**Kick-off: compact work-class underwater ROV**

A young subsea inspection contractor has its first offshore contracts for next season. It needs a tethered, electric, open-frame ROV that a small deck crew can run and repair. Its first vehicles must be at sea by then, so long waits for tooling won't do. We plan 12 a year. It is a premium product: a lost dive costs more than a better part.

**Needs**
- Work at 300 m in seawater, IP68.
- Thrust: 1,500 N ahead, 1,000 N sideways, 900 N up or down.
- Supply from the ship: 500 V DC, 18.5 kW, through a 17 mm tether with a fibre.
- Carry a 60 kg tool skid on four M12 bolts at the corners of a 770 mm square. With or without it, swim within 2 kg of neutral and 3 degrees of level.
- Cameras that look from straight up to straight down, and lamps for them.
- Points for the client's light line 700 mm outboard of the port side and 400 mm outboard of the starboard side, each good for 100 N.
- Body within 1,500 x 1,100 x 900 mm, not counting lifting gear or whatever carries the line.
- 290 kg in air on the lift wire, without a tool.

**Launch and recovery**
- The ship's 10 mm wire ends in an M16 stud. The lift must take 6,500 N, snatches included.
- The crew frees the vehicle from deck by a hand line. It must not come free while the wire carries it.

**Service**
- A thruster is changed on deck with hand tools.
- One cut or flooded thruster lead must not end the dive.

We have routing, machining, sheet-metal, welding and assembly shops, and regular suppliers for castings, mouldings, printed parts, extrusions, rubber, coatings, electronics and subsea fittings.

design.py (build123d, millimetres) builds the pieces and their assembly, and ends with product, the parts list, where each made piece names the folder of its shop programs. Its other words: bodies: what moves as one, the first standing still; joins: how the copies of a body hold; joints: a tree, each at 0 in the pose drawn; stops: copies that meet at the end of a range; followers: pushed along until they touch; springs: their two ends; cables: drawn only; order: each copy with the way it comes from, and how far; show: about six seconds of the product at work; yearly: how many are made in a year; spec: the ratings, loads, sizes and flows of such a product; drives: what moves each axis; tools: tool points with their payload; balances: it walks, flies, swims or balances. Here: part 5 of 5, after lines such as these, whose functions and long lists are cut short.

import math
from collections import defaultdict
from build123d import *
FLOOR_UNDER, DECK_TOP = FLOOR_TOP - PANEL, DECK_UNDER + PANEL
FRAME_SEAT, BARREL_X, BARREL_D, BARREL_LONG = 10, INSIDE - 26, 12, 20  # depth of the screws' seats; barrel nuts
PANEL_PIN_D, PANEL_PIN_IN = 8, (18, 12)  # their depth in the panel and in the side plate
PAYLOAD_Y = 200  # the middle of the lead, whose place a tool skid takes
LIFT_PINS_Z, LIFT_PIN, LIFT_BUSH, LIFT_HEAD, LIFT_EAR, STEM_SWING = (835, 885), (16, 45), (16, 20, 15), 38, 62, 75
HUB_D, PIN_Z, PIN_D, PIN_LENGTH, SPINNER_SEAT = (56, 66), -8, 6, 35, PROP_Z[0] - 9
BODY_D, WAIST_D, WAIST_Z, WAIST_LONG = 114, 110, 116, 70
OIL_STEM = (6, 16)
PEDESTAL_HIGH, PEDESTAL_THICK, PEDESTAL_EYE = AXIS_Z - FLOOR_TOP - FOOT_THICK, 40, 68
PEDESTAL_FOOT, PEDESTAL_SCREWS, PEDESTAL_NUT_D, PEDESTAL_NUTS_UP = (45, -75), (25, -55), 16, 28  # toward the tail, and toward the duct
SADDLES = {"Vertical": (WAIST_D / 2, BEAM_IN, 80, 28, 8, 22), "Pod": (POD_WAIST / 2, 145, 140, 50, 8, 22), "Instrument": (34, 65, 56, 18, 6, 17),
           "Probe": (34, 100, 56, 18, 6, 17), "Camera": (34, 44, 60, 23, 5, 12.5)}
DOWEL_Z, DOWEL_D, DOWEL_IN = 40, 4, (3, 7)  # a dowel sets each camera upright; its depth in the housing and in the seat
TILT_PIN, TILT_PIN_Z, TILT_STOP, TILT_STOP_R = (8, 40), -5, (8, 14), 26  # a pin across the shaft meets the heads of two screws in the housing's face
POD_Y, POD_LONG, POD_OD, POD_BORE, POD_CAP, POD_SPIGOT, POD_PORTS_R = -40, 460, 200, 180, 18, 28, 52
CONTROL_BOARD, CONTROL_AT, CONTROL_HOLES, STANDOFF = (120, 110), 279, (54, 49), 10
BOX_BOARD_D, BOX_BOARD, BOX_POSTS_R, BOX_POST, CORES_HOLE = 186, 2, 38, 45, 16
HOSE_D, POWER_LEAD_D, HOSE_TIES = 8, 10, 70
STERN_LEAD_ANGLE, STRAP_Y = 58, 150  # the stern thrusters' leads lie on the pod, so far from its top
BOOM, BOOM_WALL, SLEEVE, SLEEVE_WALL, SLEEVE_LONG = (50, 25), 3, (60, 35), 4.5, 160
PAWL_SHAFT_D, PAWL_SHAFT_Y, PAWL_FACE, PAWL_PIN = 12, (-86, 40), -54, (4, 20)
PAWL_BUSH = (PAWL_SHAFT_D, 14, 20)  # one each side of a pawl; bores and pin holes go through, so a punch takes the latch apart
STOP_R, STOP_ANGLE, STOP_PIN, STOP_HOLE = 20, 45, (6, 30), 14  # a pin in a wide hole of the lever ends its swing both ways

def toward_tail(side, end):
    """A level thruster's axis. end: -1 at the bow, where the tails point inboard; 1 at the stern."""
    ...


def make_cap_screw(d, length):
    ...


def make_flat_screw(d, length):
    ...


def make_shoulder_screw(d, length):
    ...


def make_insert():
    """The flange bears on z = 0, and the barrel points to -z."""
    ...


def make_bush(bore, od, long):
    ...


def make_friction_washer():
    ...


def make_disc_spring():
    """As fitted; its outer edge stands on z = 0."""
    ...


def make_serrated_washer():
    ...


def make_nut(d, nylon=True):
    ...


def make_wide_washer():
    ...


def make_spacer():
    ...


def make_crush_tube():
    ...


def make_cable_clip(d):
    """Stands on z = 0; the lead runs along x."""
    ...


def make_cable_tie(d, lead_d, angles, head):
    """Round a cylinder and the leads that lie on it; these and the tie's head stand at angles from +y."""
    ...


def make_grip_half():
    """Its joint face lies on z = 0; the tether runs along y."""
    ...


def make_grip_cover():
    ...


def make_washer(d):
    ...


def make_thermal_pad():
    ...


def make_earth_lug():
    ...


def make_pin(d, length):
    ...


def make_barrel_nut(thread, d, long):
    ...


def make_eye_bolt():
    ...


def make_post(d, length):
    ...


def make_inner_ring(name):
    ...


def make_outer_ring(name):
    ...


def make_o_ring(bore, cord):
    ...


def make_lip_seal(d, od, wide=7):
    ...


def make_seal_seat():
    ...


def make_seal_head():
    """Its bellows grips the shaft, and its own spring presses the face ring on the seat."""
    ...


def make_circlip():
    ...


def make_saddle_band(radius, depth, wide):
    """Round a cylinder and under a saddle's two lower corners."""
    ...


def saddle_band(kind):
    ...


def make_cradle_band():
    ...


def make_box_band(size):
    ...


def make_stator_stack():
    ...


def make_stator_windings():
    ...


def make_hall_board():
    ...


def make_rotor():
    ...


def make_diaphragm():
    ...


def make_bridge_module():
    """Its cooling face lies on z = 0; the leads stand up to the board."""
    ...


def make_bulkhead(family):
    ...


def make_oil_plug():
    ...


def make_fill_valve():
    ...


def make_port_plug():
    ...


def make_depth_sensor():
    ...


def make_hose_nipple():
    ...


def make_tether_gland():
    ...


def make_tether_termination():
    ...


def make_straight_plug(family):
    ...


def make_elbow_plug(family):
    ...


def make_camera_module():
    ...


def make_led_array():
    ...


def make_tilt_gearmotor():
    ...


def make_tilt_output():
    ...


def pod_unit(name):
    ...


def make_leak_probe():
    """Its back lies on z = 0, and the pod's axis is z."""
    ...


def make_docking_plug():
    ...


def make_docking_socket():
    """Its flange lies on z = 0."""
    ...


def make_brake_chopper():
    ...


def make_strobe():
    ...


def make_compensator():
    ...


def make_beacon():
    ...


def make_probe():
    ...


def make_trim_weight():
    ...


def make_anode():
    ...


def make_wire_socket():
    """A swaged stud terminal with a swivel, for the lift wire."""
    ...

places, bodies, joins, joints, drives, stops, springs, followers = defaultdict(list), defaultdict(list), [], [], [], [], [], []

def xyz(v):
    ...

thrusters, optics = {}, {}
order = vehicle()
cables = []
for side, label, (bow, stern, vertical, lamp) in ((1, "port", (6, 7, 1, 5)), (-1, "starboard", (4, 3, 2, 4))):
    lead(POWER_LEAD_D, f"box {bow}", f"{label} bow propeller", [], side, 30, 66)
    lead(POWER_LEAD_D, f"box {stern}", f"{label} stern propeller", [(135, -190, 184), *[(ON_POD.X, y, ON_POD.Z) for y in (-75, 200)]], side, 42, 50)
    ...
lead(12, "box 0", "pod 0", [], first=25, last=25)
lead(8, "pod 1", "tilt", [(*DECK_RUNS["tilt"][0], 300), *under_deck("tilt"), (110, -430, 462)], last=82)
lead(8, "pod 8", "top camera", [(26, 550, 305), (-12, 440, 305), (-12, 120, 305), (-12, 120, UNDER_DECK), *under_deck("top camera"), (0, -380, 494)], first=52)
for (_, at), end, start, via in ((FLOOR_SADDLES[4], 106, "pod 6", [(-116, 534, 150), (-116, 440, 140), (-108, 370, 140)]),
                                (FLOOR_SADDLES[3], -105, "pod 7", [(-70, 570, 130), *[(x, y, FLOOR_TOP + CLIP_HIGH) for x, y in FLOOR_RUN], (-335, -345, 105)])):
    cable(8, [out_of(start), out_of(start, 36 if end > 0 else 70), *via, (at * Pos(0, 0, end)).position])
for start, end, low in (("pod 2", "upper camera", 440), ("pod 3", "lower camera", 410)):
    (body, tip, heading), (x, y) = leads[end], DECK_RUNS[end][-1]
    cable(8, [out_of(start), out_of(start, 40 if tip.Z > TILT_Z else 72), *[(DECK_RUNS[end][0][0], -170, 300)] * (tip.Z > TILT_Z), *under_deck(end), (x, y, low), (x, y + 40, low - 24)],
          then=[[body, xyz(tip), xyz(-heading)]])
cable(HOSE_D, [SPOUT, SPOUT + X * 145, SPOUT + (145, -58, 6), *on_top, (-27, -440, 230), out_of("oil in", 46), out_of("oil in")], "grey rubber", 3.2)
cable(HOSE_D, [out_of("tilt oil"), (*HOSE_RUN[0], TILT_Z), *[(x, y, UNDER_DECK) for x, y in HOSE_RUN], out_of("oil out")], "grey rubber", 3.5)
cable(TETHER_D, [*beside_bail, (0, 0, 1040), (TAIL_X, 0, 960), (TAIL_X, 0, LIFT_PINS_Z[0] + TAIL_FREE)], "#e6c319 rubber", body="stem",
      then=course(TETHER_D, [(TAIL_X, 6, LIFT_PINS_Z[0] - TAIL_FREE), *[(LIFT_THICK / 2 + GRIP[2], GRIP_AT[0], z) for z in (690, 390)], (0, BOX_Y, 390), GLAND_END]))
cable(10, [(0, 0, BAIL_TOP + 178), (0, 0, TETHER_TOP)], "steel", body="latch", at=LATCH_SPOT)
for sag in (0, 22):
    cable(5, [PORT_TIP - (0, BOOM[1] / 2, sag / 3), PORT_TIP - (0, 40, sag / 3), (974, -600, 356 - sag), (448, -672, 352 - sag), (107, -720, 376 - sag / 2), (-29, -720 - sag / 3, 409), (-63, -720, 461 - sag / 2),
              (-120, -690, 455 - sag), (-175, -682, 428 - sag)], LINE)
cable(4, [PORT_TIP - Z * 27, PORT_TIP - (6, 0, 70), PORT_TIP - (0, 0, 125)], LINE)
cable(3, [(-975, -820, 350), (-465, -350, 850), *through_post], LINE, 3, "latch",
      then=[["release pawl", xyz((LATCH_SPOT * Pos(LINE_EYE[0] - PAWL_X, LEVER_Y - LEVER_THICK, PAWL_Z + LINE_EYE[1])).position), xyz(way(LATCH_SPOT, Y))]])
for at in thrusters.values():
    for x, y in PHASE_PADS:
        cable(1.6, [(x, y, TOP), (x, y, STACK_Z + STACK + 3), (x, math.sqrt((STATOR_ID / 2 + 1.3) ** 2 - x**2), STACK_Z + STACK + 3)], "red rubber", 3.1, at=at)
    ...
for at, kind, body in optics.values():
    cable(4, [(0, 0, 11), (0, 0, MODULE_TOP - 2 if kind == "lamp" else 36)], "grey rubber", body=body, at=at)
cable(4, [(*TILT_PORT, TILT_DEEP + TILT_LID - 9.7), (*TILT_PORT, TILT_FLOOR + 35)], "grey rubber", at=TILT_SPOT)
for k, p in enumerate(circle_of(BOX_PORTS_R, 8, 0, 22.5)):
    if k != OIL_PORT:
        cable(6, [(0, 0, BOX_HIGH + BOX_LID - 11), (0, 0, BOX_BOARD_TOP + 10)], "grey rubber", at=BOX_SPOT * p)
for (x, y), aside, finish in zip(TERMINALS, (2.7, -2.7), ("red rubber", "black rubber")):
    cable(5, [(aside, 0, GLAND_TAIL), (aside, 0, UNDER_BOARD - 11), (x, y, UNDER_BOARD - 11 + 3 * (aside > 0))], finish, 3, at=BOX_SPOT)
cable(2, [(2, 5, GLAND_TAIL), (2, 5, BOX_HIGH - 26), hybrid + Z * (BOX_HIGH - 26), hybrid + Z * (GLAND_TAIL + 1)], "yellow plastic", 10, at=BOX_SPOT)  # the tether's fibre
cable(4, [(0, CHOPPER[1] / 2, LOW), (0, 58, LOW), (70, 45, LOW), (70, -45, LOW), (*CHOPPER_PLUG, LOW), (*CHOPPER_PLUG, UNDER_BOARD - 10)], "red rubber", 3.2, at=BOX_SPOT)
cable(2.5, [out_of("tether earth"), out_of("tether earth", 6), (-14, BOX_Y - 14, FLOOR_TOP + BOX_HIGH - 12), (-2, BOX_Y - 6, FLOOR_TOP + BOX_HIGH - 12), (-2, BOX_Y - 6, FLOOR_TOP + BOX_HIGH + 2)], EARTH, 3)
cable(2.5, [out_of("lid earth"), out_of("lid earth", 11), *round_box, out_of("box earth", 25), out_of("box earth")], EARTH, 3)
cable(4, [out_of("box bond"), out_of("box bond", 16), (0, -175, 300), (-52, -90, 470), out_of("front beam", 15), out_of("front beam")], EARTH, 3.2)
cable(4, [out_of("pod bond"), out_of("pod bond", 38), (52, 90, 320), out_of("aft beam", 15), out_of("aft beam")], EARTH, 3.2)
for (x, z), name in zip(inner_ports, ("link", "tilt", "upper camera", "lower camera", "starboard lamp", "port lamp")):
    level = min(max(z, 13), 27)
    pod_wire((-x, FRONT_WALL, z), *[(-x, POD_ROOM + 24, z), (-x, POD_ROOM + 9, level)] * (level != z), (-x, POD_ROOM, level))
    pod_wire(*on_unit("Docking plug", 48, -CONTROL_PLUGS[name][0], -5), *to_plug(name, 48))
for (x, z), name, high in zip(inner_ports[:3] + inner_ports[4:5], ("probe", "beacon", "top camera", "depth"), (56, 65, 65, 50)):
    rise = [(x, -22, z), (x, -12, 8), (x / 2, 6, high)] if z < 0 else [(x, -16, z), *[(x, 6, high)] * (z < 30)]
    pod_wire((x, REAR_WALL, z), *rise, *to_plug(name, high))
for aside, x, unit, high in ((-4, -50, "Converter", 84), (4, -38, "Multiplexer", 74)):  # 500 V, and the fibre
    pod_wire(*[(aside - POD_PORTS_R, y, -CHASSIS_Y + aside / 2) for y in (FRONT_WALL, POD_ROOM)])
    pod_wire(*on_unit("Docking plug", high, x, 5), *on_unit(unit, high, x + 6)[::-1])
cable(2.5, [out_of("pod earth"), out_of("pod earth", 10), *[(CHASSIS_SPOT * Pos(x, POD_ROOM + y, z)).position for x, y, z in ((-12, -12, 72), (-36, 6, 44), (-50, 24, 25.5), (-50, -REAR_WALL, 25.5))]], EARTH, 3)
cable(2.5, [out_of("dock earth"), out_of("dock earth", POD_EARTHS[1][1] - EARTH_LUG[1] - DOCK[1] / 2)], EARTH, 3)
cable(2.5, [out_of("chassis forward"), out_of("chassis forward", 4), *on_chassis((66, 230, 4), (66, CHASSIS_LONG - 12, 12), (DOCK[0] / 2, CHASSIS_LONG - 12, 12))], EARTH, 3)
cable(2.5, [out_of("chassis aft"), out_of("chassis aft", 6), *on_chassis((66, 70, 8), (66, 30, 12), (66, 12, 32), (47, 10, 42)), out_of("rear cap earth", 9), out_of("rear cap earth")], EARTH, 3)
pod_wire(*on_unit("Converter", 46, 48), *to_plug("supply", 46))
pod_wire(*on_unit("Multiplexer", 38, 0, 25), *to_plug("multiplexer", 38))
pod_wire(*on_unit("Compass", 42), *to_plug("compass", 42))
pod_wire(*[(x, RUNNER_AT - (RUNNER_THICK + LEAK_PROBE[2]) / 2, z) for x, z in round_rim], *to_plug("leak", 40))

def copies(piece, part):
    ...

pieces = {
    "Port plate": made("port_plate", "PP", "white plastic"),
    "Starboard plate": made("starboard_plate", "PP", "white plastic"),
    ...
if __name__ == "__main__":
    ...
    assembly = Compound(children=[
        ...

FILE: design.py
        *copies("Motor stator", make_stator_stack()),  # Motor stator
        *copies("Motor windings", make_stator_windings()),  # Motor windings
        *copies("Motor Hall board", make_hall_board()),  # Motor Hall board
        *copies("Motor rotor", make_rotor()),  # Motor rotor
        *copies("Bearing 6004 inner ring", make_inner_ring("6004")),  # Bearing 6004 inner ring
        *copies("Bearing 6004 outer ring", make_outer_ring("6004")),  # Bearing 6004 outer ring
        *copies("Bearing 6002 inner ring", make_inner_ring("6002")),  # Bearing 6002 inner ring
        *copies("Bearing 6002 outer ring", make_outer_ring("6002")),  # Bearing 6002 outer ring
        *copies("Bearing 6003 inner ring", make_inner_ring("6003")),  # Bearing 6003 inner ring
        *copies("Bearing 6003 outer ring", make_outer_ring("6003")),  # Bearing 6003 outer ring
        *copies("Shaft seal", make_seal_head()),  # Shaft seal
        *copies("Seal seat", make_seal_seat()),  # Seal seat
        *copies("Tilt seal", make_lip_seal(17, 30)),  # Tilt seal
        *copies("Circlip", make_circlip()),  # Circlip
        *copies("Seal cap O-ring", make_o_ring(38.8, 2)),  # Seal cap O-ring
        *copies("Nose O-ring", make_o_ring(96, 2.5)),  # Nose O-ring
        *copies("Window O-ring", make_o_ring(52.7, 2)),  # Window O-ring
        *copies("Cushion O-ring", make_o_ring(51, 2)),  # Cushion O-ring
        *copies("Pod O-ring", make_o_ring(175.1, 3)),  # Pod O-ring
        *copies("Lid O-ring", make_o_ring(191.1, 3)),  # Lid O-ring
        *copies("Diaphragm", make_diaphragm()),  # Diaphragm
        *copies("Bridge module", make_bridge_module()),  # Bridge module
        *copies("Brake chopper", make_brake_chopper()),  # Brake chopper
        *copies("Drive pin", make_pin(PIN_D, PIN_LENGTH)),  # Drive pin
        *copies("Cradle pin", make_pin(6, 60)),  # Cradle pin
        *copies("Tilt stop pin", make_pin(*TILT_PIN)),  # Tilt stop pin
        *copies("Camera dowel", make_pin(DOWEL_D, sum(DOWEL_IN))),  # Camera dowel
        *copies("Panel dowel", make_pin(PANEL_PIN_D, sum(PANEL_PIN_IN))),  # Panel dowel
        *copies("Pawl pin", make_pin(*PAWL_PIN)),  # Pawl pin
        *copies("Stop pin", make_pin(*STOP_PIN)),  # Stop pin
        *copies("Propeller screw", make_cap_screw(6, 30)),  # Propeller screw
        *copies("Piston stem", make_shoulder_screw(*OIL_STEM)),  # Piston stem
        *copies("Stem pin", make_shoulder_screw(*LIFT_PIN)),  # Stem pin
        *copies("Stem bush", make_bush(*LIFT_BUSH)),  # Stem bush
        *copies("Friction washer", make_friction_washer()),  # Friction washer
        *copies("Disc spring", make_disc_spring()),  # Disc spring
        *copies("Pawl bush", make_bush(*PAWL_BUSH)),  # Pawl bush
        *copies("Flanged insert", make_insert()),  # Flanged insert
        *copies("Crush tube", make_crush_tube()),  # Crush tube
        *copies("Cable clip", make_cable_clip(8)),  # Cable clip
        *copies("Power clip", make_cable_clip(POWER_LEAD_D)),  # Power clip
        *copies("Hose tie", make_cable_tie(2 * SADDLES["Instrument"][0], HOSE_D, (0,), -90)),  # Hose tie
        *copies("Lead strap", make_cable_tie(POD_OD, POWER_LEAD_D, (STERN_LEAD_ANGLE, -STERN_LEAD_ANGLE), 0)),  # Lead strap
        *copies("Tether clamp", make_grip_half()),  # Tether clamp
        *copies("Clamp cover", make_grip_cover()),  # Clamp cover
        *copies("Bulkhead connector", make_bulkhead("24 V")),  # Bulkhead connector
        *copies("Straight plug", make_straight_plug("24 V")),  # Straight plug
        *copies("Elbow plug", make_elbow_plug("24 V")),  # Elbow plug
        *copies("Power connector", make_bulkhead("power")),  # Power connector
        *copies("Straight power plug", make_straight_plug("power")),  # Straight power plug
        *copies("Elbow power plug", make_elbow_plug("power")),  # Elbow power plug
        *copies("Hybrid connector", make_bulkhead("hybrid")),  # Hybrid connector
        *copies("Straight hybrid plug", make_straight_plug("hybrid")),  # Straight hybrid plug
        *copies("Elbow hybrid plug", make_elbow_plug("hybrid")),  # Elbow hybrid plug
        *copies("Docking plug", make_docking_plug()),  # Docking plug
        *copies("Docking socket", make_docking_socket()),  # Docking socket
        *copies("Tether termination", make_tether_termination()),  # Tether termination
        *copies("Oil plug", make_oil_plug()),  # Oil plug
        *copies("Fill valve", make_fill_valve()),  # Fill valve
        *copies("Port plug", make_port_plug()),  # Port plug
        *copies("Depth sensor", make_depth_sensor()),  # Depth sensor
        *copies("Hose nipple", make_hose_nipple()),  # Hose nipple
        *copies("Tether gland", make_tether_gland()),  # Tether gland
        *copies("Colour camera", make_camera_module()),  # Colour camera
        *copies("Mono camera", make_camera_module()),  # Mono camera
        *copies("LED array", make_led_array()),  # LED array
        *copies("Tilt gearmotor", make_tilt_gearmotor()),  # Tilt gearmotor
        *copies("Tilt gearmotor output", make_tilt_output()),  # Tilt gearmotor output
        *copies("Multiplexer", pod_unit("Multiplexer")),  # Multiplexer
        *copies("Converter", pod_unit("Converter")),  # Converter
        *copies("Compass", pod_unit("Compass")),  # Compass
        *copies("Leak probe", make_leak_probe()),  # Leak probe
        *copies("Strobe", make_strobe()),  # Strobe
        *copies("Compensator", make_compensator()),  # Compensator
        *copies("Beacon", make_beacon()),  # Beacon
        *copies("Probe", make_probe()),  # Probe
        *copies("Trim weight", make_trim_weight()),  # Trim weight
        *copies("Anode", make_anode()),  # Anode
        *copies("Wire socket", make_wire_socket()),  # Wire socket
        *copies("Eye bolt", make_eye_bolt()),  # Eye bolt
        *copies("Barrel nut", make_barrel_nut(8, BARREL_D, BARREL_LONG)),  # Barrel nut
        *copies("Pedestal nut", make_barrel_nut(10, PEDESTAL_NUT_D, PEDESTAL_THICK)),  # Pedestal nut
        *copies("Standoff M3", make_post(3, STANDOFF)),  # Standoff M3
        *copies("Standoff M4", make_post(4, BOX_POST)),  # Standoff M4
        *copies("Board spacer", make_spacer()),  # Board spacer
        *copies("Washer M6", make_washer(6)),  # Washer M6
        *copies("Washer M8", make_washer(8)),  # Washer M8
        *copies("Washer M10", make_washer(10)),  # Washer M10
        *copies("Washer M12", make_washer(12)),  # Washer M12
        *copies("Thermal pad", make_thermal_pad()),  # Thermal pad
        *copies("Earth lug", make_earth_lug()),  # Earth lug
        *copies("Serrated washer", make_serrated_washer()),  # Serrated washer
        *copies("Wide washer", make_wide_washer()),  # Wide washer
        *copies("Jam nut M10", make_nut(10, nylon=False)),  # Jam nut M10
        *copies("Lock nut M8", make_nut(8)),  # Lock nut M8
        *copies("Lock nut M10", make_nut(10)),  # Lock nut M10
        *copies("Lock nut M12", make_nut(12)),  # Lock nut M12
        *copies("Lock nut M16", make_nut(16)),  # Lock nut M16
        *copies("Pedestal band", make_saddle_band(WAIST_D / 2, PEDESTAL_EYE, PEDESTAL_THICK)),  # Pedestal band
        *copies("Vertical band", saddle_band("Vertical")),  # Vertical band
        *copies("Pod band", saddle_band("Pod")),  # Pod band
        *copies("Instrument band", saddle_band("Instrument")),  # Instrument band
        *copies("Probe band", saddle_band("Probe")),  # Probe band
        *copies("Camera band", saddle_band("Camera")),  # Camera band
        *copies("Cradle band", make_cradle_band()),  # Cradle band
        *copies("Sleeve band", make_box_band(SLEEVE)),  # Sleeve band
        *copies("Boom band", make_box_band(BOOM)),  # Boom band
        *copies("Cap screw M3x6", make_cap_screw(3, 6)),  # Cap screw M3x6
        *copies("Cap screw M3x8", make_cap_screw(3, 8)),  # Cap screw M3x8
        *copies("Cap screw M3x10", make_cap_screw(3, 10)),  # Cap screw M3x10
        *copies("Cap screw M3x16", make_cap_screw(3, 16)),  # Cap screw M3x16
        *copies("Cap screw M4x6", make_cap_screw(4, 6)),  # Cap screw M4x6
        *copies("Cap screw M4x8", make_cap_screw(4, 8)),  # Cap screw M4x8
        *copies("Cap screw M4x10", make_cap_screw(4, 10)),  # Cap screw M4x10
        *copies("Cap screw M4x12", make_cap_screw(4, 12)),  # Cap screw M4x12
        *copies("Cap screw M4x16", make_cap_screw(4, 16)),  # Cap screw M4x16
        *copies("Cap screw M4x20", make_cap_screw(4, 20)),  # Cap screw M4x20
        *copies("Cap screw M4x25", make_cap_screw(4, 25)),  # Cap screw M4x25
        *copies("Cap screw M5x12", make_cap_screw(5, 12)),  # Cap screw M5x12
        *copies("Cap screw M5x16", make_cap_screw(5, 16)),  # Cap screw M5x16
        *copies("Cap screw M5x25", make_cap_screw(5, 25)),  # Cap screw M5x25
        *copies("Cap screw M5x30", make_cap_screw(5, 30)),  # Cap screw M5x30
        *copies("Cap screw M5x45", make_cap_screw(5, 45)),  # Cap screw M5x45
        *copies("Cap screw M6x16", make_cap_screw(6, 16)),  # Cap screw M6x16
        *copies("Cap screw M6x25", make_cap_screw(6, 25)),  # Cap screw M6x25
        *copies("Cap screw M6x30", make_cap_screw(6, 30)),  # Cap screw M6x30
        *copies("Cap screw M6x40", make_cap_screw(6, 40)),  # Cap screw M6x40
        *copies("Cap screw M8x14", make_cap_screw(8, 14)),  # Cap screw M8x14
        *copies("Cap screw M8x30", make_cap_screw(8, 30)),  # Cap screw M8x30
        *copies("Cap screw M8x40", make_cap_screw(8, 40)),  # Cap screw M8x40
        *copies("Cap screw M8x45", make_cap_screw(8, 45)),  # Cap screw M8x45
        *copies("Cap screw M8x50", make_cap_screw(8, 50)),  # Cap screw M8x50
        *copies("Cap screw M8x55", make_cap_screw(8, 55)),  # Cap screw M8x55
        *copies("Cap screw M8x60", make_cap_screw(8, 60)),  # Cap screw M8x60
        *copies("Cap screw M10x45", make_cap_screw(10, 45)),  # Cap screw M10x45
        *copies("Cap screw M10x55", make_cap_screw(10, 55)),  # Cap screw M10x55
        *copies("Cap screw M10x110", make_cap_screw(10, 110)),  # Cap screw M10x110
        *copies("Cap screw M10x220", make_cap_screw(10, 220)),  # Cap screw M10x220
        *copies("Cap screw M12x35", make_cap_screw(12, 35)),  # Cap screw M12x35

        *copies("Flat screw M4x12", make_flat_screw(4, 12)),  # Flat screw M4x12
        *copies("Flat screw M4x16", make_flat_screw(4, 16)),  # Flat screw M4x16
        *copies("Flat screw M5x30", make_flat_screw(5, 30)),  # Flat screw M5x30
        *copies("Flat screw M6x25", make_flat_screw(6, 25)),  # Flat screw M6x25
        *copies("Flat screw M10x50", make_flat_screw(10, 50)),  # Flat screw M10x50
    ])

LEVEL = [name for name in thrusters if "vertical" not in name]
VERTICAL = [name for name in thrusters if "vertical" in name]

product = {
    "name": "Compact work-class ROV",
    "yearly": 12,
    "pieces": pieces,
    "bodies": {"frame": ["Floor-1"], **bodies},
    "joins": joins,
    "joints": joints,
    "stops": stops,
    "springs": springs,
    "followers": followers,
    "drives": drives,
    "tools": [{"on": "Floor-1", "at": [0, PAYLOAD_Y, FLOOR_UNDER], "payload_kg": 60}],
    "balances": True,  # it swims
    "cables": cables,
    "order": order,
    "show": [{"move": {**{name: 720 for name in VERTICAL}, "camera tilt": 30}, "seconds": 1.2, "steady": True},
             {"light": True, "seconds": 0.3},
             {"move": {**{name: 1080 for name in LEVEL}, "camera tilt": 75, "stem": -30}, "seconds": 1.8, "steady": True},
             {"move": {**{name: 1800 if "port" in name else 360 for name in LEVEL}, "camera tilt": -45}, "seconds": 1.8, "steady": True},
             {"move": {**{name: 0 for name in VERTICAL}, "camera tilt": 0, "stem": 0}, "seconds": 1.2, "steady": True}],
    "spec": {"grams": 288000, "volts": 500, "watts": 18500, "ip": 68,
             "loads": [{"on": "Right propeller-1", "newtons": 510, "way": xyz(toward_tail(1, -1))}, {"joint": "port bow propeller", "newton_metres": 14},
                       {"on": "Wire socket-1", "newtons": 6500, "way": [0, 0, 1]}]},
}
